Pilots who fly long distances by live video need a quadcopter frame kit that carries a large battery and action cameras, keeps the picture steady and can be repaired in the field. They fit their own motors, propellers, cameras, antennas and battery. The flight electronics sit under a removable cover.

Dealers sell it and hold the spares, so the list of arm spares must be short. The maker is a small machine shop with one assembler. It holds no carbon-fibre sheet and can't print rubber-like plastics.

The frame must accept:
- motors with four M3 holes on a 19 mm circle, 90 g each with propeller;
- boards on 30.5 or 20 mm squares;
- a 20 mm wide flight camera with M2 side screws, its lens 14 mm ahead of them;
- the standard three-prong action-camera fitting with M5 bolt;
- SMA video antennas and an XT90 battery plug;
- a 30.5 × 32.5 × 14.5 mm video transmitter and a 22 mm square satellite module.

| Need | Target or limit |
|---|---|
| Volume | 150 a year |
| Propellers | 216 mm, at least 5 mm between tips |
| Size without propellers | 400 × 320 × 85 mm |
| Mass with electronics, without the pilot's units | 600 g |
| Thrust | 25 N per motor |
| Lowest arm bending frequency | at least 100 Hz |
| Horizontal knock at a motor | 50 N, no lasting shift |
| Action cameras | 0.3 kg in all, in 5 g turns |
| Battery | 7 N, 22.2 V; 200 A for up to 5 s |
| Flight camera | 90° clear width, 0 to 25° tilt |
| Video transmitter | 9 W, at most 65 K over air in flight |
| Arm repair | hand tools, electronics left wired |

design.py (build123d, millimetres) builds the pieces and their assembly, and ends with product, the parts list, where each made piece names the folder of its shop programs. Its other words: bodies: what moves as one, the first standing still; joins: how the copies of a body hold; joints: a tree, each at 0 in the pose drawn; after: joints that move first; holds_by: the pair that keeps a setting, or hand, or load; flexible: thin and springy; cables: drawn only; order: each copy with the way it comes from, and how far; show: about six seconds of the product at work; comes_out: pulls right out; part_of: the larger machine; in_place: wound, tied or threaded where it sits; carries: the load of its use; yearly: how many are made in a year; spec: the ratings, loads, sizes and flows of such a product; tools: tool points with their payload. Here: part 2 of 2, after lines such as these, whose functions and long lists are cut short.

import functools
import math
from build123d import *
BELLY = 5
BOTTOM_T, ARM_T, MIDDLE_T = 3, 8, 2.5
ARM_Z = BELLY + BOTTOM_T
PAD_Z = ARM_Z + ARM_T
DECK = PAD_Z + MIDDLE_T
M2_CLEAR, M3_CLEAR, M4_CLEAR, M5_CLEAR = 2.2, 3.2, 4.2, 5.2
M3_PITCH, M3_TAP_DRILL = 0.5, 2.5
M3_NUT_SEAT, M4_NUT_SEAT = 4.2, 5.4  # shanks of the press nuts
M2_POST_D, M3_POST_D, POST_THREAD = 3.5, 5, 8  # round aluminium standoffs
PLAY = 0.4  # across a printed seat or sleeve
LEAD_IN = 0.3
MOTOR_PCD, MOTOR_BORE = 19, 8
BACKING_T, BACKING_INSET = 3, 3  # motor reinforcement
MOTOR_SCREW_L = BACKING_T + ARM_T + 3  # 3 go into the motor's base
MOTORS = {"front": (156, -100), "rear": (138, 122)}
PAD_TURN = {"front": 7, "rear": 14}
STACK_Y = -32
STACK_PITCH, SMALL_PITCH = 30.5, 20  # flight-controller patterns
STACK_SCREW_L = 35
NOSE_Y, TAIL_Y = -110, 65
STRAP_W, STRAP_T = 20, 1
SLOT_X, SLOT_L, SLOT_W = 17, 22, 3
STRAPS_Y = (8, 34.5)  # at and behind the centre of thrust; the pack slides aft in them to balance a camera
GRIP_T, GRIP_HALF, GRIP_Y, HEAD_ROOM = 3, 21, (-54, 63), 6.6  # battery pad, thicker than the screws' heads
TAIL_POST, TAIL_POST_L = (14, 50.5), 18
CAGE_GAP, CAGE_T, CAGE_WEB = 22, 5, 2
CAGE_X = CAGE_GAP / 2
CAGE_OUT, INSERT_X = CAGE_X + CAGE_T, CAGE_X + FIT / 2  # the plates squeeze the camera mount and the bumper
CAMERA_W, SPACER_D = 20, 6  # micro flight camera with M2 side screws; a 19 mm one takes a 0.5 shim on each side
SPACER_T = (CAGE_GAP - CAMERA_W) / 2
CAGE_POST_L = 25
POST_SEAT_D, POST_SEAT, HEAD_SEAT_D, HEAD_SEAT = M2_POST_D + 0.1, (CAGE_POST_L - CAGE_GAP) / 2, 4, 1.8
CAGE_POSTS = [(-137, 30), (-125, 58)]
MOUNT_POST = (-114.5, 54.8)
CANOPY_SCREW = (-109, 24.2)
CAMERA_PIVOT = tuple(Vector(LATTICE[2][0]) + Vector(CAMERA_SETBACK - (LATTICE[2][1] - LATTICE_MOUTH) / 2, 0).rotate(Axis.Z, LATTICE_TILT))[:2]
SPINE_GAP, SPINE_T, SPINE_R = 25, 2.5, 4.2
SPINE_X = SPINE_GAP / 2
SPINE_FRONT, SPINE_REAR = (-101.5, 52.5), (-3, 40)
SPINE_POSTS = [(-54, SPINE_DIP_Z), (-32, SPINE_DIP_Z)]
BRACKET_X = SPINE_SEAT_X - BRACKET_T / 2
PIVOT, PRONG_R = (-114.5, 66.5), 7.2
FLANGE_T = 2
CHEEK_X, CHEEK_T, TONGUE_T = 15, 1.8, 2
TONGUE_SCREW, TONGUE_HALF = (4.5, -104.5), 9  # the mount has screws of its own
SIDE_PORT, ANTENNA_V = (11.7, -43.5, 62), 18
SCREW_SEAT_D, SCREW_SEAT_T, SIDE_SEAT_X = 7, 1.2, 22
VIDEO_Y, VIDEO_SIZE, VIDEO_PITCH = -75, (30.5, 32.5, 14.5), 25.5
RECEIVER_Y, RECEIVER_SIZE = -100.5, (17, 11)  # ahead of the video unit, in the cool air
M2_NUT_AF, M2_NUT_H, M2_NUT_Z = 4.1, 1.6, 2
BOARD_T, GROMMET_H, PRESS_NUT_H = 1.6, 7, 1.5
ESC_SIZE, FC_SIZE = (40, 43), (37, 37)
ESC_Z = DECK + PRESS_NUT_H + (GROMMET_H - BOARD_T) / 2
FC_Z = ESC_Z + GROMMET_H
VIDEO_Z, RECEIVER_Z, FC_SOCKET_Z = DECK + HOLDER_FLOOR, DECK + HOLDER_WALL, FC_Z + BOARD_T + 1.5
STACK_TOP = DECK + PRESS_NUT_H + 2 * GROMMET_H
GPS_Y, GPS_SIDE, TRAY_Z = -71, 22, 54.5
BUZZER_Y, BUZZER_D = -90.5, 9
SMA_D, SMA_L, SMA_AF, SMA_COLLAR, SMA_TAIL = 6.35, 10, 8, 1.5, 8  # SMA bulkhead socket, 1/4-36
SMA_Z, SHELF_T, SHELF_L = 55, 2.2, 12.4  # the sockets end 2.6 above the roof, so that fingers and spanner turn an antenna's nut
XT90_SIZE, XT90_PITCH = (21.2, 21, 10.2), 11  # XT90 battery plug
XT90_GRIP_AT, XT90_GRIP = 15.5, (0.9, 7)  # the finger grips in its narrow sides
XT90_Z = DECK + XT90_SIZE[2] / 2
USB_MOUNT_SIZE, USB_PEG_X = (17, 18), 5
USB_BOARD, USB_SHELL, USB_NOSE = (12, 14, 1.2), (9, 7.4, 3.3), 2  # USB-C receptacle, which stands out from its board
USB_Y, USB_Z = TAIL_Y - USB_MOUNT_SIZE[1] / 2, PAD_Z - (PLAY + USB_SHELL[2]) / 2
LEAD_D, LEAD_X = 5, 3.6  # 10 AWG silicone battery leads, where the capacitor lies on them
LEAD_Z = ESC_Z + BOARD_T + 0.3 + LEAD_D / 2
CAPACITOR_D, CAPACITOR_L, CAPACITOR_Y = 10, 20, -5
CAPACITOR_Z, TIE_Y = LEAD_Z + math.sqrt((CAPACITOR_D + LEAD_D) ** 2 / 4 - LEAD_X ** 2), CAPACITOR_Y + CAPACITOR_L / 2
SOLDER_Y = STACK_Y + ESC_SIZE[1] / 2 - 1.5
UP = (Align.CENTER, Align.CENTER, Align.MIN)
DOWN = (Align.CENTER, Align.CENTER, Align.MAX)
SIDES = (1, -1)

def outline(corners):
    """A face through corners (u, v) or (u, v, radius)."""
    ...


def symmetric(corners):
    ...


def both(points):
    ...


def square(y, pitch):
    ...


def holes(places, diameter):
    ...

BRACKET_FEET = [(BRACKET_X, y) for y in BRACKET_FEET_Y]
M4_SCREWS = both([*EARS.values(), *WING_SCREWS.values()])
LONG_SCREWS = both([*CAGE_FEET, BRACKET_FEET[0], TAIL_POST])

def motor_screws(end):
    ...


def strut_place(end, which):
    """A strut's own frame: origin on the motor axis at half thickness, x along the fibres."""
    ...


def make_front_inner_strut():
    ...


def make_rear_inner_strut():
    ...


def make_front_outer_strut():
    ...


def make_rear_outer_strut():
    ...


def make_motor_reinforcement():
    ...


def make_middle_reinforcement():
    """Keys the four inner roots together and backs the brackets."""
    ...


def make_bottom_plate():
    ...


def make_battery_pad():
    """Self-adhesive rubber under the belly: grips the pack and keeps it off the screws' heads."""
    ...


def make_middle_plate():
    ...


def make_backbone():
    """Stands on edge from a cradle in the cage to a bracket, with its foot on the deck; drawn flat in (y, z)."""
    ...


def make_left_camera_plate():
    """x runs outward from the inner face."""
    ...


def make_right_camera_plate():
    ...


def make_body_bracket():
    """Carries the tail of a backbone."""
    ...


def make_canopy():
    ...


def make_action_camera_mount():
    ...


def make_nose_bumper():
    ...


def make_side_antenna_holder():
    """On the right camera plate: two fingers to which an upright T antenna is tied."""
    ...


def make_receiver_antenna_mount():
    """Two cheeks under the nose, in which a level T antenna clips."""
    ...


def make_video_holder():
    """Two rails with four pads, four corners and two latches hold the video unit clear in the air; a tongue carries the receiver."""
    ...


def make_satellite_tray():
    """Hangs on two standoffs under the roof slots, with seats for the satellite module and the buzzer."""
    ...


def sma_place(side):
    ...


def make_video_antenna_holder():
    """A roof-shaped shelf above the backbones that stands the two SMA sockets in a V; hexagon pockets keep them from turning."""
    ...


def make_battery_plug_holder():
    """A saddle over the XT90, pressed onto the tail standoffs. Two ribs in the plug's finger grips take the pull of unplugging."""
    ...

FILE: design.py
def make_usb_mount():
    """A tray on two pegs between the plates. Walls at both ends of the board take the cable's push and pull."""
    width, length = USB_MOUNT_SIZE
    aft = (Align.CENTER, Align.MAX, Align.MIN)
    with BuildPart() as mount:
        with BuildSketch():
            RectangleRounded(width, length, 1.5)
        extrude(amount=ARM_T - PLAY)
        with Locations(*both([(USB_PEG_X, 0, 0)])):
            Cylinder((M3_CLEAR - PLAY) / 2, 2.5, align=DOWN)
        chamfer(mount.edges().group_by(Axis.Z)[0], LEAD_IN)
        with Locations((0, length / 2 - USB_NOSE + PLAY / 2, USB_Z - ARM_Z - USB_BOARD[2] / 2)):
            Box(USB_BOARD[0] + PLAY, USB_BOARD[1] + PLAY, ARM_T, align=aft, mode=Mode.SUBTRACT)
            Box(4, length, ARM_T, align=aft, mode=Mode.SUBTRACT)  # way for the lead
        with Locations((0, length / 2, USB_Z - ARM_Z - USB_SHELL[2] / 2)):
            Box(USB_SHELL[0] + PLAY, USB_SHELL[1] + PLAY, ARM_T, align=aft, mode=Mode.SUBTRACT)
    return mount.part


# ---------------------------------------------------------------- bought fasteners

def screw(d, length, head_profile, key, socket_depth):
    with BuildPart() as part:
        with BuildSketch(Plane.XZ):
            with BuildLine():
                Polyline((0, head_profile[-1][1]), (0, -length), (0.38 * d, -length), (d / 2, 0.12 * d - length), (d / 2, 0), *head_profile[:2])
                ThreePointArc(*head_profile[1:])
                Line(head_profile[-1], (0, head_profile[-1][1]))
            make_face()
        revolve(axis=Axis.Z)
        with BuildSketch(Plane.XY.offset(head_profile[-1][1])):
            RegularPolygon(key / 2, 6, major_radius=False)
        extrude(amount=-socket_depth, mode=Mode.SUBTRACT)
    return part.part


def make_button_screw(d, length):
    """ISO 7380."""
    r, h = 0.95 * d, 0.55 * d
    return screw(d, length, [(r, 0), (r, 0.15 * h), (0.74 * r, 0.68 * h), (0.43 * r, h)], {3: 2, 4: 2.5}[d], 0.6 * h)


def make_m2_screw(length):
    """ISO 4762."""
    return screw(2, length, [(1.9, 0), (1.9, 1.8), (1.84, 1.94), (1.7, 2)], 1.5, 1)


def make_nut(d, across_flats, height, collar=0):
    with BuildPart() as nut:
        with BuildSketch():
            RegularPolygon(across_flats / 2, 6, major_radius=False)
        extrude(amount=height)
        if collar:
            with Locations((0, 0, height)):
                Cone(0.47 * across_flats, 0.4 * across_flats, collar, align=UP)
        Hole(d / 2)
    return nut.part


def make_press_nut(d, shank_d, body_d, height):
    with BuildPart() as nut:
        Cylinder(body_d / 2, height, align=UP)
        Cylinder(shank_d / 2, 0.9, align=DOWN)
        Hole(d / 2)
    return nut.part


def make_camera_spacer():
    with BuildPart() as spacer:
        Cylinder(SPACER_D / 2, SPACER_T, align=UP)
        Hole(1)
    return spacer.part


def make_standoff(d, outer_d, length):
    with BuildPart() as post:
        Cylinder(outer_d / 2, length)
        chamfer(post.edges().filter_by(GeomType.CIRCLE), 0.2)
        with Locations((0, 0, length / 2)):
            Cylinder(d / 2, POST_THREAD, align=DOWN, mode=Mode.SUBTRACT)
        with Locations((0, 0, -length / 2)):
            Cylinder(d / 2, POST_THREAD, align=UP, mode=Mode.SUBTRACT)
    return post.part


def make_battery_strap():
    """Hook-and-loop strap through both slots, closed flat under the battery pad."""
    half = SLOT_X - SLOT_W / 2 + STRAP_T
    with BuildPart() as strap:
        with BuildSketch(Plane.XZ):
            add(outline(symmetric([(half, 0, 1.5), (half, ARM_Z + STRAP_T, 1)])))
            with Locations((0, BELLY - GRIP_T)):
                Rectangle(2 * (half - STRAP_T), BOTTOM_T + GRIP_T, align=(Align.CENTER, Align.MIN), mode=Mode.SUBTRACT)
            with Locations((4, STRAP_T)):
                Rectangle(2 * half - 2, 0.2, mode=Mode.SUBTRACT)
        extrude(amount=STRAP_W / 2, both=True)
    return strap.part


# ---------------------------------------------------------------- bought electronics

def stack_board(size):
    with BuildSketch(mode=Mode.PRIVATE) as board:
        RectangleRounded(*size, 3)
        add(holes(square(0, STACK_PITCH), 4), mode=Mode.SUBTRACT)
    return board.sketch


def make_motor_controller():
    with BuildPart() as esc:
        extrude(stack_board(ESC_SIZE), BOARD_T)
        with Locations((0, 0, BOARD_T)):
            with GridLocations(7, 7.5, 4, 3):  # MOSFETs
                Box(5, 6, 1, align=UP)
            with Locations(*both([(18.3, y, 0) for y in (-10, -6, -2, 2, 6, 10)])):  # motor pads
                Box(3, 3, 0.4, align=UP)
            with Locations(*both([(4.4, ESC_SIZE[1] / 2 - 3.5, 0)])):  # battery pads
                Box(5.6, 6, 0.3, align=UP)
            with Locations(*both([(2.5, SOLDER_Y - STACK_Y, 0)])):  # plated holes in them for the capacitor's legs
                Cylinder(0.4, 4, mode=Mode.SUBTRACT)
            with Locations((0, 2.5 - ESC_SIZE[1] / 2, 0)):  # JST-SH socket, 8 ways
                Box(10, 4.2, 2.9, align=UP)
        with GridLocations(7, 7.5, 4, 3):
            Box(5, 6, 1, align=DOWN)
    return esc.part


def make_flight_controller():
    with BuildPart() as fc:
        extrude(stack_board(FC_SIZE), BOARD_T)
        with Locations((0, 0, BOARD_T)):
            Box(10, 10, 1.4, rotation=(0, 0, 45), align=UP)  # processor
            with Locations((-11, 3, 0), (11, 3, 0)):  # gyroscope, barometer
                Box(3, 3, 1, align=UP)
            with Locations((0, 2.5 - FC_SIZE[1] / 2, 0)):  # JST-SH sockets
                Box(22, 4.2, 2.9, align=UP)
            with Locations(*both([(FC_SIZE[0] / 2 - 2.5, y, 0) for y in (-4, 4)])):
                Box(4.2, 7, 2.9, align=UP)
        with Locations((-6, 5, 0), (6, 5, 0)):  # coils of the 5 V and 9 V converters
            Box(5, 5, 2.5, align=DOWN)
    return fc.part


def make_grommet():
    with BuildPart() as grommet:
        Cylinder(3.1, GROMMET_H)
        Cylinder(3.1, BOARD_T, mode=Mode.SUBTRACT)
        Cylinder(2, BOARD_T)
        Hole(1.55)
    return grommet.part


def make_capacitor():
    foot = ESC_Z - 0.8 - CAPACITOR_Z
    with BuildPart() as capacitor:
        with BuildSketch(Plane.XZ):
            Circle(CAPACITOR_D / 2)
        extrude(amount=-CAPACITOR_L)
        fillet(capacitor.edges().filter_by(GeomType.CIRCLE), 0.6)
        for side in SIDES:
            with BuildLine() as leg:
                FilletPolyline((side * 2.5, 0, 0), (side * 2.5, SOLDER_Y - CAPACITOR_Y, 0), (side * 2.5, SOLDER_Y - CAPACITOR_Y, foot), radius=2)
            with BuildSketch(Plane((side * 2.5, 0, 0), z_dir=(0, -1, 0))):
                Circle(0.4)
            sweep(path=leg.wire())
    return capacitor.part


def make_cable_tie():
    with BuildPart() as tie:
        with BuildSketch(Plane.XZ):
            with Locations((0, CAPACITOR_Z)):
                Circle(CAPACITOR_D / 2)
            add(holes(both([(LEAD_X, LEAD_Z)]), LEAD_D))
            bundle = make_hull()
            offset(amount=1)
            with Locations((0, CAPACITOR_Z + CAPACITOR_D / 2 + 2)):  # head
                Rectangle(4.5, 3.5)
            add(bundle, mode=Mode.SUBTRACT)
        extrude(amount=1.25, both=True)
    return tie.part


def make_video_unit():
    width, length, height = VIDEO_SIZE
    with BuildPart() as unit:
        with BuildSketch():
            RectangleRounded(width, length, 2)
        extrude(amount=height)
        with Locations((0, -3, height)):  # cooling grooves
            with GridLocations(3, 0, 8, 1):
                Box(1.2, 22, 1, align=DOWN, mode=Mode.SUBTRACT)
        with Locations(*both([(5.5, length / 2 - 4, height)])):  # U.FL sockets
            Cylinder(1.2, 1.6, align=UP)
        with Locations((-8, length / 2, FC_SOCKET_Z - VIDEO_Z)):  # six-way socket
            Box(9, 3, 3, mode=Mode.SUBTRACT)
    return unit.part


def make_receiver():
    with BuildPart() as receiver:
        Box(*RECEIVER_SIZE, 1.2, align=UP)
        with Locations((-1, 0, 1.2)):
            Box(9, 8, 1.4, align=UP)
        with Locations((-7, 0, 1.2)):  # U.FL socket
            Cylinder(1, 1.2, align=UP)
    return receiver.part


def make_satellite_module():
    with BuildPart() as module:
        Box(GPS_SIDE, GPS_SIDE, 2.6, align=UP)
        with BuildSketch(Plane.XY.offset(2.6)):  # ceramic patch
            RectangleRounded(20, 20, 2)
        extrude(amount=4)
        with Locations((0, 4, 0)):  # JST-SH socket, 6 ways
            Box(8, 4.2, 2.9, align=DOWN)
    return module.part


def make_buzzer():
    with BuildPart() as buzzer:
        Cylinder(BUZZER_D / 2, 5.5, align=UP)
        with Locations((0, 0, 5.5)):
            Hole(0.8, 1.5)
        with Locations(*both([(2, 0, 0)])):
            Cylinder(0.3, 3, align=DOWN)
    return buzzer.part


def make_sma_socket():
    with BuildPart() as socket:
        Cylinder(SMA_D / 2, SMA_L, align=UP)
        with BuildSketch():
            RegularPolygon(SMA_AF / 2, 6, major_radius=False)
        extrude(amount=-SMA_COLLAR)
        Cylinder(2.2, SMA_TAIL / 2, align=DOWN)
        Cylinder(1.4, SMA_TAIL, align=DOWN)  # crimp ferrule
        with Locations((0, 0, SMA_L)):
            Hole(2.3, 2)
    return socket.part


def make_battery_plug():
    width, length, height = XT90_SIZE
    with BuildPart() as plug:
        with BuildSketch(Plane.XZ):
            RectangleRounded(width, height, 1)
        extrude(amount=length)
        with BuildSketch(Plane.XZ):  # shroud, keyed by two bevels
            Rectangle(width - 2, height - 2)
            chamfer(vertices().group_by(Axis.X)[0], 2.5)
            add(holes(both([(XT90_PITCH / 2, 0)]), 4.5), mode=Mode.SUBTRACT)
        extrude(amount=11, mode=Mode.SUBTRACT)
        with Locations(*both([(width / 2, -XT90_GRIP_AT, 0)])):
            Box(2 * XT90_GRIP[0], XT90_GRIP[1], height, mode=Mode.SUBTRACT)
        with BuildSketch(Plane.XZ.offset(length)):  # solder cups
            add(holes(both([(XT90_PITCH / 2, 0)]), 5.5))
        extrude(amount=6)
    return plug.part


def make_usb_extension():
    width, length, height = USB_SHELL
    with BuildPart() as board:
        with Locations((0, -USB_NOSE, 0)):
            Box(*USB_BOARD, align=(Align.CENTER, Align.MAX, Align.CENTER))
        with BuildSketch(Plane.XZ):
            SlotOverall(width, height)
        extrude(amount=length)
        with BuildSketch(Plane.XZ):
            SlotOverall(8.4, 2.6)
            Rectangle(6.7, 0.7, mode=Mode.SUBTRACT)
        extrude(amount=6.2, mode=Mode.SUBTRACT)
    return board.part


# ---------------------------------------------------------------- assembly

def from_below(place, z):
    return Location((*tuple(place)[:2], z), (180, 0, 0))


def from_side(side, x, place):
    return Location((side * x, *place), (0, side * 90, 0))


def side_of(side):
    """Leaves a flat piece on the left, or turns it over onto the right."""
    middle = Pos(0, 0, ARM_Z + ARM_T / 2)
    return middle * Rot(0, 90 - side * 90, 0) * middle.inverse()


def pad_places():
    return [Location((side * MOTORS[end][0], MOTORS[end][1], ARM_Z - BACKING_T), (0, 0, side * PAD_TURN[end])) for end in MOTORS for side in SIDES]


USB_FRONT = TAIL_Y - USB_NOSE - USB_BOARD[1]

if __name__ == "__main__":
    struts = {("front", "outer"): make_front_outer_strut(), ("front", "inner"): make_front_inner_strut(),
              ("rear", "inner"): make_rear_inner_strut(), ("rear", "outer"): make_rear_outer_strut()}
    arms = {key: [side_of(side) * strut_place(*key) * piece for side in SIDES] for key, piece in struts.items()}
    m3 = {length: make_button_screw(3, length) for length in (6, 8, 10, MOTOR_SCREW_L, 20, STACK_SCREW_L)}
    m4, m2 = make_button_screw(4, 16), {length: make_m2_screw(length) for length in (6, 8, 10)}
    backing, backbone, bracket, strap, grommet, sma = make_motor_reinforcement(), make_backbone(), make_body_bracket(), make_battery_strap(), make_grommet(), make_sma_socket()
    m4_nut, m3_nut = make_press_nut(4, M4_NUT_SEAT, 7.9, 2), make_press_nut(3, M3_NUT_SEAT, 6.3, PRESS_NUT_H)
    lock_nut, m2_nut, sma_nut = make_nut(3, 5.5, 2.4, 1.6), make_nut(2, 4, M2_NUT_H), make_nut(SMA_D, SMA_AF, 2)
    cage_post, cross_post = make_standoff(2, M2_POST_D, CAGE_POST_L), make_standoff(3, M3_POST_D, CAGE_GAP)
    spine_post, tail_post = make_standoff(3, M3_POST_D, SPINE_GAP), make_standoff(3, M3_POST_D, TAIL_POST_L)
    stack, spacer = square(STACK_Y, STACK_PITCH), make_camera_spacer()

    assembly = Compound(children=[
        Location((0, 0, BELLY)) * make_bottom_plate(),  # Bottom plate-1
        Location((0, 0, BELLY - GRIP_T)) * make_battery_pad(),  # Battery pad-1
        Location((0, 0, PAD_Z)) * make_middle_plate(),  # Middle plate-1
        Location((0, 0, ARM_Z)) * make_middle_reinforcement(),  # Middle reinforcement-1
        *arms["front", "outer"],  # Front outer strut
        *arms["front", "inner"],  # Front inner strut
        *arms["rear", "inner"],  # Rear inner strut
        *arms["rear", "outer"],  # Rear outer strut
        *[place * backing for place in pad_places()],  # Motor reinforcement
        Location((CAGE_X, 0, 0)) * make_left_camera_plate(),  # Left camera plate-1
        Location((-CAGE_X, 0, 0)) * make_right_camera_plate(),  # Right camera plate-1
        *[Location((side * BRACKET_X, 0, 0)) * bracket for side in SIDES],  # Body bracket
        *[Plane.YZ.offset(side * (SPINE_X + SPINE_T / 2)).location * backbone for side in SIDES],  # Backbone
        Location() * make_canopy(),  # Canopy-1
        Location() * make_action_camera_mount(),  # Action camera mount-1
        Location() * make_nose_bumper(),  # Nose bumper-1
        Location() * make_side_antenna_holder(),  # Side antenna holder-1
        Location() * make_receiver_antenna_mount(),  # Receiver antenna mount-1
        Location((0, VIDEO_Y, DECK)) * make_video_holder(),  # Video holder-1
        Location() * make_satellite_tray(),  # Satellite tray-1
        Location() * make_video_antenna_holder(),  # Video antenna holder-1
        Location() * make_battery_plug_holder(),  # Battery plug holder-1
        Location((0, USB_Y, ARM_Z)) * make_usb_mount(),  # USB mount-1
        *[Location((0, y, 0)) * strap for y in STRAPS_Y],  # Battery strap
        *[from_side(1, 0, place) * cage_post for place in CAGE_POSTS],  # Cage standoff
        *[from_side(1, 0, place) * cross_post for place in (MOUNT_POST, SPINE_FRONT)],  # Cross standoff
        *[from_side(1, 0, place) * spine_post for place in SPINE_POSTS],  # Backbone standoff
        *[Location((*place, DECK + TAIL_POST_L / 2)) * tail_post for place in both([TAIL_POST])],  # Tail standoff
        *[Location((*place, DECK)) * m4_nut for place in M4_SCREWS],  # Arm press nut
        *[Location((*place, DECK)) * m3_nut for place in stack],  # Stack press nut
        *[from_below(place, BELLY) * m4 for place in M4_SCREWS],  # Arm screw
        *[from_below(place, BELLY) * m3[20] for place in LONG_SCREWS],  # Through screw
        *[Location((*place, ARM_Z)) * m3_nut for place in both([TONGUE_SCREW])],  # Nose press nut
        *[from_below(place, BELLY - TONGUE_T) * m3[8] for place in both([TONGUE_SCREW])],  # Nose screw
        *[from_below(place, ARM_Z - BACKING_T) * m3[MOTOR_SCREW_L] for end in MOTORS for place in both([tuple(p) for p in motor_screws(end)])],  # Motor screw
        *[from_side(side, CAGE_X + CAGE_WEB, CAMERA_PIVOT) * m2[6] for side in SIDES],  # Camera screw
        *[from_side(side, CAMERA_W / 2, CAMERA_PIVOT) * spacer for side in SIDES],  # Camera spacer
        *[from_below(place, BELLY) * m3[STACK_SCREW_L] for place in stack],  # Stack screw
        *[from_below(place, PAD_Z) * m3[6] for place in both(BRACKET_FEET[1:])],  # Bracket screw
        *[from_side(side, CAGE_OUT - HEAD_SEAT, CAGE_POSTS[k]) * m2[6] for side, k in ((1, 0), (1, 1), (-1, 0))],  # Cage screw
        from_side(-1, CAGE_OUT + FLANGE_T, CAGE_POSTS[1]) * m2[10],  # Holder screw-1
        *[from_side(side, CAGE_X + CAGE_WEB, MOUNT_POST) * m3[6] for side in SIDES],  # Mount screw
        *[from_side(side, SPINE_X + SPINE_T, place) * m3[6] for place in (*SPINE_POSTS, SPINE_REAR) for side in SIDES],  # Backbone screw
        *[from_side(side, SPINE_X + SPINE_T, SPINE_FRONT) * m3[8] for side in SIDES],  # Lug screw
        *[from_side(side, SIDE_SEAT_X, CANOPY_SCREW) * m3[10] for side in SIDES],  # Front canopy screw
        *[Location((*place, DECK + TAIL_POST_L + SCREW_SEAT_T)) * m3[6] for place in both([TAIL_POST])],  # Rear canopy screw
        *[from_below(place, PAD_Z) * m2[8] for place in square(VIDEO_Y, VIDEO_PITCH)],  # Video screw
        *[Location((*place, DECK + M2_NUT_Z)) * m2_nut for place in square(VIDEO_Y, VIDEO_PITCH)],  # Video nut
        *[Location((*place, z + BOARD_T / 2)) * grommet for z in (ESC_Z, FC_Z) for place in stack],  # Grommet
        *[Location((*place, STACK_TOP)) * lock_nut for place in stack],  # Stack nut
        Location((0, STACK_Y, ESC_Z)) * make_motor_controller(),  # Motor controller-1
        Location((0, STACK_Y, FC_Z)) * make_flight_controller(),  # Flight controller-1
        Location((0, CAPACITOR_Y, CAPACITOR_Z)) * make_capacitor(),  # Capacitor-1
        Location((0, TIE_Y, 0)) * make_cable_tie(),  # Cable tie-1
        Location((0, VIDEO_Y, VIDEO_Z)) * make_video_unit(),  # Video unit-1
        Location((0, RECEIVER_Y, RECEIVER_Z)) * make_receiver(),  # Receiver-1
        Location((0, GPS_Y, TRAY_Z)) * make_satellite_module(),  # Satellite module-1
        Location((0, BUZZER_Y, TRAY_Z)) * make_buzzer(),  # Buzzer-1
        *[sma_place(side) * sma for side in SIDES],  # SMA socket
        *[sma_place(side) * Location((0, 0, SHELF_T)) * sma_nut for side in SIDES],  # SMA nut
        Location((0, TAIL_Y, XT90_Z)) * make_battery_plug(),  # Battery plug-1
        Location((0, TAIL_Y, USB_Z)) * make_usb_extension(),  # USB extension-1
    ])


# ---------------------------------------------------------------- product

def made(name, material, finish):
    return {name: {"folder": name.lower().replace(" ", "_"), "material": material, "finish": finish}}


def laminate(name):
    return made(name, "carbon fibre laminate" if name in STRUT_NAMES else "phenolic laminate", "#3a3a3b plastic")


def printed_holder(name):
    return made(name, "PA12", "#383b40 plastic")


def fastener(name, size, **more):
    return {name: {"bought": size, "finish": "blackened steel", **more}}


def standoff(name, d, length):
    pitch = {2: 0.4, 3: 0.5}[d]
    threads = [{"male": False, "d": d, "pitch": pitch, "from": [0, 0, end * length / 2], "to": [0, 0, end * (length / 2 - POST_THREAD)]} for end in SIDES]
    return {name: {"bought": f"round aluminium standoff M{d} x {length}", "material": "aluminium 6061-T6", "finish": "black aluminium", "threads": threads}}


def unit(name, bought, grams, finish):
    return {name: {"bought": bought, "grams": grams, "finish": finish}}


def copies(name, count, first=1):
    return [f"{name}-{k}" for k in range(first, first + count)]


def lead(d, finish, *way):
    """A cable on the frame, through (point, direction) pairs."""
    return {"d": d, "finish": finish, "through": [["frame", list(point), list(direction)] for point, direction in way]}


ABOVE, BELOW, LEFT, RIGHT, AHEAD, ASTERN = [0, 0, 1], [0, 0, -1], [1, 0, 0], [-1, 0, 0], [0, -1, 0], [0, 1, 0]
STRUT_NAMES = ["Front outer strut", "Front inner strut", "Rear inner strut", "Rear outer strut"]
SLEEVES = {"Action camera mount-1": ["Cage standoff-2", "Cross standoff-1"], "Nose bumper-1": ["Cage standoff-1"], "Satellite tray-1": ["Cross standoff-2", "Backbone standoff-1"],
           "Video antenna holder-1": copies("Backbone standoff", 2), "Battery plug holder-1": copies("Tail standoff", 2)}
ESC_FRONT, ESC_SOCKET_Z = STACK_Y - ESC_SIZE[1] / 2 + 0.4, ESC_Z + BOARD_T + 1.5
RIBBON = {way - 3.5: colour for way, colour in enumerate(["red", "black", "yellow", "blue", *["white"] * 4])}  # JST-SH, 1 mm pitch
FC_FRONT, FC_SIDE = STACK_Y - FC_SIZE[1] / 2 + 0.4, FC_SIZE[0] / 2 - 2.5
LOOM_X, LOOM_Z, LOOP_Z, COAX_Z = 18.5, 41, 45, 38.5
VIDEO_REAR, VIDEO_TOP = VIDEO_Y + VIDEO_SIZE[1] / 2, VIDEO_Z + VIDEO_SIZE[2]
SPINE_LIFT = 30
SMA_AXES = {side: Vector(0, 0, 1).rotate(Axis.Y, side * ANTENNA_V) for side in SIDES}

CANOPY_LIFT = 60
CANOPY_SCREWS = {  # copy, place, way out, and how far it is taken away
    "left front screw": ("Front canopy screw-1", (SIDE_SEAT_X, *CANOPY_SCREW), LEFT, 14),
    "right front screw": ("Front canopy screw-2", (-SIDE_SEAT_X, *CANOPY_SCREW), RIGHT, 14),
    "left rear screw": ("Rear canopy screw-1", (*TAIL_POST, DECK + TAIL_POST_L), ABOVE, CANOPY_LIFT + 8),
    "right rear screw": ("Rear canopy screw-2", (-TAIL_POST[0], TAIL_POST[1], DECK + TAIL_POST_L), ABOVE, CANOPY_LIFT + 8),
}
SCREWS_OUT = {name: 360 * screw[3] / M3_PITCH for name, screw in CANOPY_SCREWS.items()}

product = {
    "name": "Oxylus 8.5 long-range FPV drone frame",
    "yearly": 150,
    "part_of": "long-range FPV quadcopter",
    "pieces": {
        **{k: v for name in ["Bottom plate", "Middle plate", "Middle reinforcement", *STRUT_NAMES, "Motor reinforcement", "Backbone"] for k, v in laminate(name).items()},
        **made("Left camera plate", "aluminium 7075-T6", "aluminium"),
        **made("Right camera plate", "aluminium 7075-T6", "aluminium"),
        **made("Body bracket", "aluminium 7075-T6", "aluminium"),
        **made("Canopy", "PA12", "#41454c plastic"),
        **made("Battery pad", "rubber EPDM", "black rubber"),
        **{k: v for name in ["Action camera mount", "Nose bumper", "Side antenna holder", "Receiver antenna mount", "Video holder", "Satellite tray",
                             "Video antenna holder", "Battery plug holder", "USB mount"] for k, v in printed_holder(name).items()},
        # The screws and press nuts of the kit; all but those of the canopy and the flight camera go in with medium threadlocker
        **fastener("Arm screw", "ISO7380 M4x16"),
        **fastener("Arm press nut", "CLINCH M4"),
        **fastener("Stack press nut", "CLINCH M3"),
        **fastener("Nose press nut", "CLINCH M3"),
        **fastener("Nose screw", "ISO7380 M3x8"),
        **fastener("Motor screw", f"ISO7380 M3x{MOTOR_SCREW_L}", hosted=True),  # into the buyer's motors: they clamp reinforcement and half lap
        **fastener("Camera screw", "ISO4762 M2x6", hosted=True),  # into the buyer's flight camera: they clamp its tilt
        "Camera spacer": {"bought": f"nylon retaining washer M2, {SPACER_D} x {SPACER_T:g}", "material": "PA6", "finish": "black plastic"},
        **fastener("Through screw", "ISO7380 M3x20"),
        **fastener("Stack screw", f"ISO7380 M3x{STACK_SCREW_L}"),
        **fastener("Bracket screw", "ISO7380 M3x6"),
        **fastener("Mount screw", "ISO7380 M3x6"),
        **fastener("Backbone screw", "ISO7380 M3x6"),
        **fastener("Lug screw", "ISO7380 M3x8"),
        **fastener("Front canopy screw", "ISO7380 M3x10"),
        **fastener("Rear canopy screw", "ISO7380 M3x6"),
        **fastener("Cage screw", "ISO4762 M2x6"),
        **fastener("Holder screw", "ISO4762 M2x10"),
        **fastener("Video screw", "ISO4762 M2x8"),
        "Video nut": {"bought": "ISO4032 M2"},
        "Stack nut": {"bought": "ISO10511 M3"},
        **standoff("Cage standoff", 2, CAGE_POST_L),
        **standoff("Cross standoff", 3, CAGE_GAP),
        **standoff("Backbone standoff", 3, SPINE_GAP),
        **standoff("Tail standoff", 3, TAIL_POST_L),
        "Battery strap": {"bought": "hook-and-loop battery strap 20 x 250", "material": "fabric", "grams": 6, "finish": "black fabric"},
        "Cable tie": {"bought": "cable tie 2.5 x 100", "material": "PA6", "finish": "black plastic", "flexible": True},
        "Grommet": {"bought": "silicone stack grommet M3", "material": "silicone", "finish": "#3f6fb5 rubber"},
        **unit("Motor controller", "4-in-1 ESC 60 A, 25.2 V, 30.5 x 30.5", 16, "#17191c plastic"),
        **unit("Flight controller", "F7 flight controller, 25.2 V in, 5 V 2 A and 9 V 2 A out, 30.5 x 30.5", 9, "#17191c plastic"),
        **unit("Capacitor", "low-ESR electrolytic capacitor 1000 uF 35 V", 3, "#22262e plastic"),

        **unit("Video unit", "digital video transmitter 5.8 GHz, 9 V 9 W", 28, "#55585c paint"),
        **unit("Receiver", "radio control receiver 868 MHz, 5 V 0.5 W", 1, "#17191c plastic"),
        **unit("Satellite module", "GNSS module 22 x 22, 5 V 0.2 W", 8, "#5c5a58 plastic"),
        **unit("Buzzer", "active buzzer 9 mm, 5 V 0.15 W", 1, "black plastic"),
        **unit("Battery plug", "XT90 battery plug, male, 90 A", 7, "#e0b020 plastic"),
        **unit("USB extension", "USB-C extension board, 5 V", 2, "steel"),
        "SMA socket": {"bought": "SMA bulkhead socket with 80 mm U.FL lead", "material": "brass C360", "grams": 3, "finish": "blackened brass",
                       "threads": [{"male": True, "d": SMA_D, "pitch": 0.706, "from": [0, 0, SMA_L], "to": [0, 0, 0]}]},
        "SMA nut": {"bought": "SMA bulkhead nut 1/4-36", "material": "brass C360", "finish": "blackened brass",
                    "threads": [{"male": False, "d": SMA_D, "pitch": 0.706, "from": [0, 0, 2], "to": [0, 0, 0]}]},
    },
    "bodies": {"frame": ["Bottom plate-1"], "canopy": ["Canopy-1"], **{name: [screw[0]] for name, screw in CANOPY_SCREWS.items()}},
    "joins": [
        *[[nut, "Middle plate-1", "press"] for nut in copies("Arm press nut", 8) + copies("Stack press nut", 4)],
        *[[nut, "Bottom plate-1", "press"] for nut in copies("Nose press nut", 2)],
        *[[post, holder, "press"] for holder, posts in SLEEVES.items() for post in posts],  # on their crush ribs
        *[[spacer, screw, "press"] for spacer, screw in zip(copies("Camera spacer", 2), copies("Camera screw", 2))],  # captive on the thread
        ["Battery pad-1", "Bottom plate-1", "glue"],  # self-adhesive
        ["Video unit-1", "Video holder-1", "snap"],
        ["Buzzer-1", "Satellite tray-1", "glue"],  # a bead of silicone
        ["Satellite module-1", "Satellite tray-1", "glue"],  # double-sided tape
        ["Receiver-1", "Video holder-1", "glue"],  # double-sided tape
        ["Capacitor-1", "Motor controller-1", "solder"],
        ["Cable tie-1", "Capacitor-1", "tie"],  # binds it to the battery leads
    ],
    # The frame has no drives. What moves is the canopy, which comes off with four screws.
    "joints": [
        {"name": "canopy", "type": "slide", "on": "frame", "moves": "canopy", "at": [0, STACK_Y, DECK], "axis": ABOVE, "range": [0, CANOPY_LIFT], "comes_out": True,
         "after": SCREWS_OUT, "holds_by": "hand"},
        *[{"name": name, "type": "screw", "on": "frame", "moves": name, "at": list(at), "axis": way, "pitch": M3_PITCH, "range": [0, SCREWS_OUT[name]], "comes_out": True}
          for name, (_, at, way, _) in CANOPY_SCREWS.items()],
    ],
    # Battery rail, 22.2 V from the buyer's six-cell pack, 90 A continuous: XT90, two 10 AWG leads, motor controller (rated 4 x 60 A) and capacitor.
    #   Full throttle draws 200 A and is held for 5 s at most, which warms the leads by 36 K; hovering draws about 15 A.
    #   An eight-way ribbon takes it, with the four throttle signals, to the flight controller. The motor pads wait for the buyer's motors.
    # 9 V 2 A from the flight controller: video unit, by a six-way lead with its UART; two coaxial leads go on to the SMA sockets.
    # 5 V 2 A from the flight controller: receiver and satellite module by four-way leads with their UARTs, buzzer by two wires.
    # USB, 5 V 0.5 A from a computer: extension at the tail, four-way lead to the flight controller.
    # The leads to the SMA sockets, satellite module and buzzer lie in loops: they are plugged in, and stay so, with the backbones lifted off.
    # There is no stop button and no fuse: the radio disarms, the motor controller limits the current, the buzzer warns of a low pack, and the XT90 isolates.
    "cables": [
        *[lead(LEAD_D, finish, ((side * XT90_PITCH / 2, TAIL_Y - XT90_SIZE[1] - 6, XT90_Z), AHEAD), ((side * LEAD_X, TIE_Y, LEAD_Z), AHEAD),
               ((side * 5.1, SOLDER_Y - 2, LEAD_Z), AHEAD))
          for side, finish in ((1, "red rubber"), (-1, "black rubber"))],
        *[lead(0.8, f"{colour} plastic", ((x, ESC_FRONT, ESC_SOCKET_Z), AHEAD), ((x, ESC_FRONT - 3.5, ESC_SOCKET_Z + 3.5), ABOVE), ((x, ESC_FRONT, FC_SOCKET_Z), ASTERN),
               ((x, FC_FRONT, FC_SOCKET_Z), ASTERN)) for x, colour in RIBBON.items()],
        lead(1.6, "black plastic", ((-FC_SIDE - 2.1, STACK_Y + 4, FC_SOCKET_Z), RIGHT), ((-24, STACK_Y - 2, FC_SOCKET_Z), AHEAD), ((-20.3, -47, FC_SOCKET_Z), [0.2, -1, 0]),
             ((-14, -53.2, FC_SOCKET_Z), LEFT), ((-8, VIDEO_REAR - 1.5, FC_SOCKET_Z), AHEAD)),
        *[lead(1.1, "grey plastic", ((sma_place(side) * Pos(0, 0, -SMA_TAIL)).position, -SMA_AXES[side]), ((side * 3, -36, COAX_Z), ASTERN), ((side * 2.5, -22, COAX_Z), ASTERN),
               ((side * 6.5, -18, COAX_Z), [side, 0, 0]), ((side * 10.5, -22, COAX_Z), AHEAD), ((side * 9.5, -46, COAX_Z + 0.5), AHEAD),
               ((side * 5.5, VIDEO_REAR - 2.8, VIDEO_TOP + 1), AHEAD)) for side in SIDES],
        lead(1.1, "yellow plastic", ((8, FC_FRONT, FC_SOCKET_Z), AHEAD), ((4.5, -55, 36), [-1, -0.5, 1]), ((0, -63, LOOM_Z + 0.5), AHEAD), ((2, -89, LOOM_Z + 0.5), AHEAD),
             ((5, -96, 34), BELOW), ((7, RECEIVER_Y + 2, RECEIVER_Z + 1.2), BELOW)),
        lead(1.2, "blue plastic", ((FC_SIDE, STACK_Y - 4, FC_SOCKET_Z + 1.4), ABOVE), ((LOOM_X, -45, LOOM_Z), AHEAD), ((14, -57, LOOM_Z), [-0.6, -1, 0]), ((9, -78, LOOP_Z), AHEAD),
             ((4.5, -82.5, LOOP_Z), RIGHT), ((0, -77, LOOP_Z), ASTERN), ((0, GPS_Y + 4, TRAY_Z - 2.9), ABOVE)),
        *[lead(0.8, finish, ((-FC_SIDE + side / 2, STACK_Y - 4, FC_SOCKET_Z + 1.4), ABOVE), ((-LOOM_X + side / 2, -45, LOOM_Z), AHEAD), ((-14 + side / 2, -57, LOOM_Z), [0.6, -1, 0]),
               ((-9, -96, LOOP_Z + side / 2), AHEAD), ((-4.5 - side, -100, LOOP_Z + side / 2), LEFT), ((-2 * side, -96, LOOP_Z + 1), [0, 1, 0.2]),
               ((-2 * side, BUZZER_Y, TRAY_Z - 3), ABOVE))
          for side, finish in ((1, "red plastic"), (-1, "black plastic"))],
        lead(1.4, "black plastic", ((FC_SIDE + 2.1, STACK_Y + 4, FC_SOCKET_Z), LEFT), ((22.8, -23, 30.5), [0, 1, -0.4]), ((17.3, -5, 26), [-0.1, 1, -0.2]), ((15, 14, 22), [-0.4, 1, -0.2]),
             ((5, 24, 20.3), [-1, 0.8, -0.2]), ((0.5, 33, 15.5), [-0.15, 1, -0.6]), ((0, USB_FRONT, USB_Z + 0.2), ASTERN)),
    ],
    "order": [
        {"put": ["Bottom plate-1"]},
        {"put": copies("Nose press nut", 2), "from": ABOVE, "travel": 10},
        {"put": ["Battery pad-1", "Receiver antenna mount-1"], "from": BELOW, "travel": 20},
        {"put": copies("Nose screw", 2), "from": BELOW, "travel": 20},
        {"put": copies("Battery strap", 2), "in_place": "threaded"},
        # With their heads on a fixture, these screws are the pins that locate struts, deck, cage and tail standoffs; each is driven home once its thread is over it
        {"put": copies("Arm screw", 8) + copies("Through screw", 8), "from": BELOW, "travel": 30},
        {"put": ["Middle reinforcement-1"], "from": ABOVE, "travel": 20},
        *[{"put": [f"{end} {left} strut-1", f"{end} {right} strut-2"], "from": ABOVE, "travel": 20}  # lower laps first
          for left, right in (("outer", "inner"), ("inner", "outer")) for end in ("Front", "Rear")],
        {"group": "usb", "steps": [{"put": ["USB mount-1"]}, {"put": ["USB extension-1"], "from": ABOVE, "travel": 10}]},
        {"put": ["@usb"], "from": ABOVE, "travel": 20},
        {"group": "deck", "steps": [
            {"put": ["Middle plate-1"]},
            {"put": copies("Arm press nut", 8) + copies("Stack press nut", 4), "from": ABOVE, "travel": 10},
            *[step for k in (1, 2) for step in ({"put": [f"Body bracket-{k}"], "from": ABOVE, "travel": 10}, {"put": [f"Bracket screw-{k}"], "from": BELOW, "travel": 15})]]},
        {"put": ["@deck"], "from": ABOVE, "travel": 20},
        {"put": copies("Stack screw", 4), "from": BELOW, "travel": 45},
        {"group": "cage", "steps": [
            {"put": ["Left camera plate-1"]},
            {"put": copies("Cage standoff", 2) + ["Cross standoff-1"], "from": RIGHT, "travel": 30},
            {"put": ["Cage screw-1", "Cage screw-2", "Mount screw-1"], "from": LEFT, "travel": 15},
            {"put": ["Action camera mount-1", "Nose bumper-1"], "from": RIGHT, "travel": 30},
            {"put": ["Right camera plate-1"], "from": RIGHT, "travel": 15},
            {"put": ["Cage screw-3", "Mount screw-2", "Camera screw-2"], "from": RIGHT, "travel": 15},
            {"put": ["Camera spacer-2"], "from": LEFT, "travel": 6},
            {"put": ["Side antenna holder-1"], "from": RIGHT, "travel": 15},  # covers the right camera screw; its one screw takes it off to fit the camera
            {"put": ["Holder screw-1"], "from": RIGHT, "travel": 25},
            {"put": ["Camera screw-1"], "from": LEFT, "travel": 15},
            {"put": ["Camera spacer-1"], "from": RIGHT, "travel": 6}]},
        {"put": ["@cage"], "from": ABOVE, "travel": 30},
        {"put": copies("Tail standoff", 2), "from": ABOVE, "travel": 30},
        {"group": "video", "steps": [
            {"put": ["Video holder-1"]},
            {"put": ["Video nut-1", "Video nut-3"], "from": LEFT, "travel": 10},
            {"put": ["Video nut-2", "Video nut-4"], "from": RIGHT, "travel": 10},
            {"put": ["Receiver-1"], "from": ABOVE, "travel": 10}]},
        {"put": ["@video"], "from": ABOVE, "travel": 60},
        {"put": copies("Video screw", 4), "from": BELOW, "travel": 30},
        {"put": copies("Motor reinforcement", 4), "from": BELOW, "travel": 15},
        {"put": copies("Motor screw", 16), "from": BELOW, "travel": 20},
        {"put": ["Battery plug-1"], "from": ABOVE, "travel": 30},
        {"put": ["Battery plug holder-1"], "from": ABOVE, "travel": 30},
        {"group": "esc", "steps": [{"put": ["Motor controller-1"]}, {"put": copies("Grommet", 4), "from": ABOVE, "travel": 10}]},
        {"put": ["@esc"], "from": ABOVE, "travel": 30},
        {"put": ["Capacitor-1"], "from": ABOVE, "travel": 30},
        {"put": ["Cable tie-1"], "in_place": "tied"},
        {"group": "fc", "steps": [{"put": ["Flight controller-1"]}, {"put": copies("Grommet", 4, 5), "from": ABOVE, "travel": 10}]},
        {"put": ["@fc"], "from": ABOVE, "travel": 30},
        {"put": copies("Stack nut", 4), "from": ABOVE, "travel": 15},
        {"put": ["Video unit-1"], "from": ABOVE, "travel": 40},  # with its six-way lead plugged in
        {"group": "spine", "steps": [
            {"put": ["Video antenna holder-1"]},
            *[{"put": [f"SMA {part}-{k}"], "from": list(way * SMA_AXES[side]), "travel": 15} for part, way in (("socket", -1), ("nut", 1)) for k, side in enumerate(SIDES, 1)],
            {"put": ["Satellite tray-1"], "from": ABOVE, "travel": 20},
            {"put": copies("Backbone standoff", 2) + ["Cross standoff-2"], "from": LEFT, "travel": 30},
            {"put": ["Backbone-1"], "from": LEFT, "travel": 10},
            {"put": ["Backbone-2"], "from": RIGHT, "travel": 10},
            {"put": ["Backbone screw-1", "Backbone screw-3"], "from": LEFT, "travel": 15},
            {"put": ["Backbone screw-2", "Backbone screw-4"], "from": RIGHT, "travel": 15},
            {"put": ["Satellite module-1", "Buzzer-1"], "from": ABOVE, "travel": 15}]},
        {"put": ["@spine"], "from": ABOVE, "travel": SPINE_LIFT},
        {"put": ["Lug screw-1", "Backbone screw-5"], "from": LEFT, "travel": 15},
        {"put": ["Lug screw-2", "Backbone screw-6"], "from": RIGHT, "travel": 15},
        {"put": ["Canopy-1"], "from": ABOVE, "travel": CANOPY_LIFT},
        {"put": ["Front canopy screw-1"], "from": LEFT, "travel": 15},
        {"put": ["Front canopy screw-2"], "from": RIGHT, "travel": 15},
        {"put": copies("Rear canopy screw", 2), "from": ABOVE, "travel": 15},
    ],
    "show": [
        {"move": SCREWS_OUT, "seconds": 1.2},
        {"move": {"canopy": CANOPY_LIFT}, "seconds": 2},
        {"move": {"canopy": 0}, "seconds": 2},
        {"move": dict.fromkeys(SCREWS_OUT, 0), "seconds": 1.2},
    ],
    "tools": [{"on": "Action camera mount-1", "at": [0, *PIVOT], "payload_kg": 0.3}],
    "carries": [{"on": copies("Battery strap", 2), "newtons": 7}],  # a six-cell pack of 4500 mAh
    "spec": {
        "grams": 550,
        "volts": 22.2,
        "mates": [["Middle plate-1", f"holes {STACK_PITCH}"], ["Middle plate-1", f"holes {SMALL_PITCH}"], ["Front inner strut-1", f"PCD {MOTOR_PCD}"]],
        "loads": [{"on": f"{end.capitalize()} inner strut-1", "newtons": 25, "way": ABOVE, "at": [*MOTORS[end], PAD_Z]} for end in MOTORS],  # full thrust of a 2810 motor
    },
}
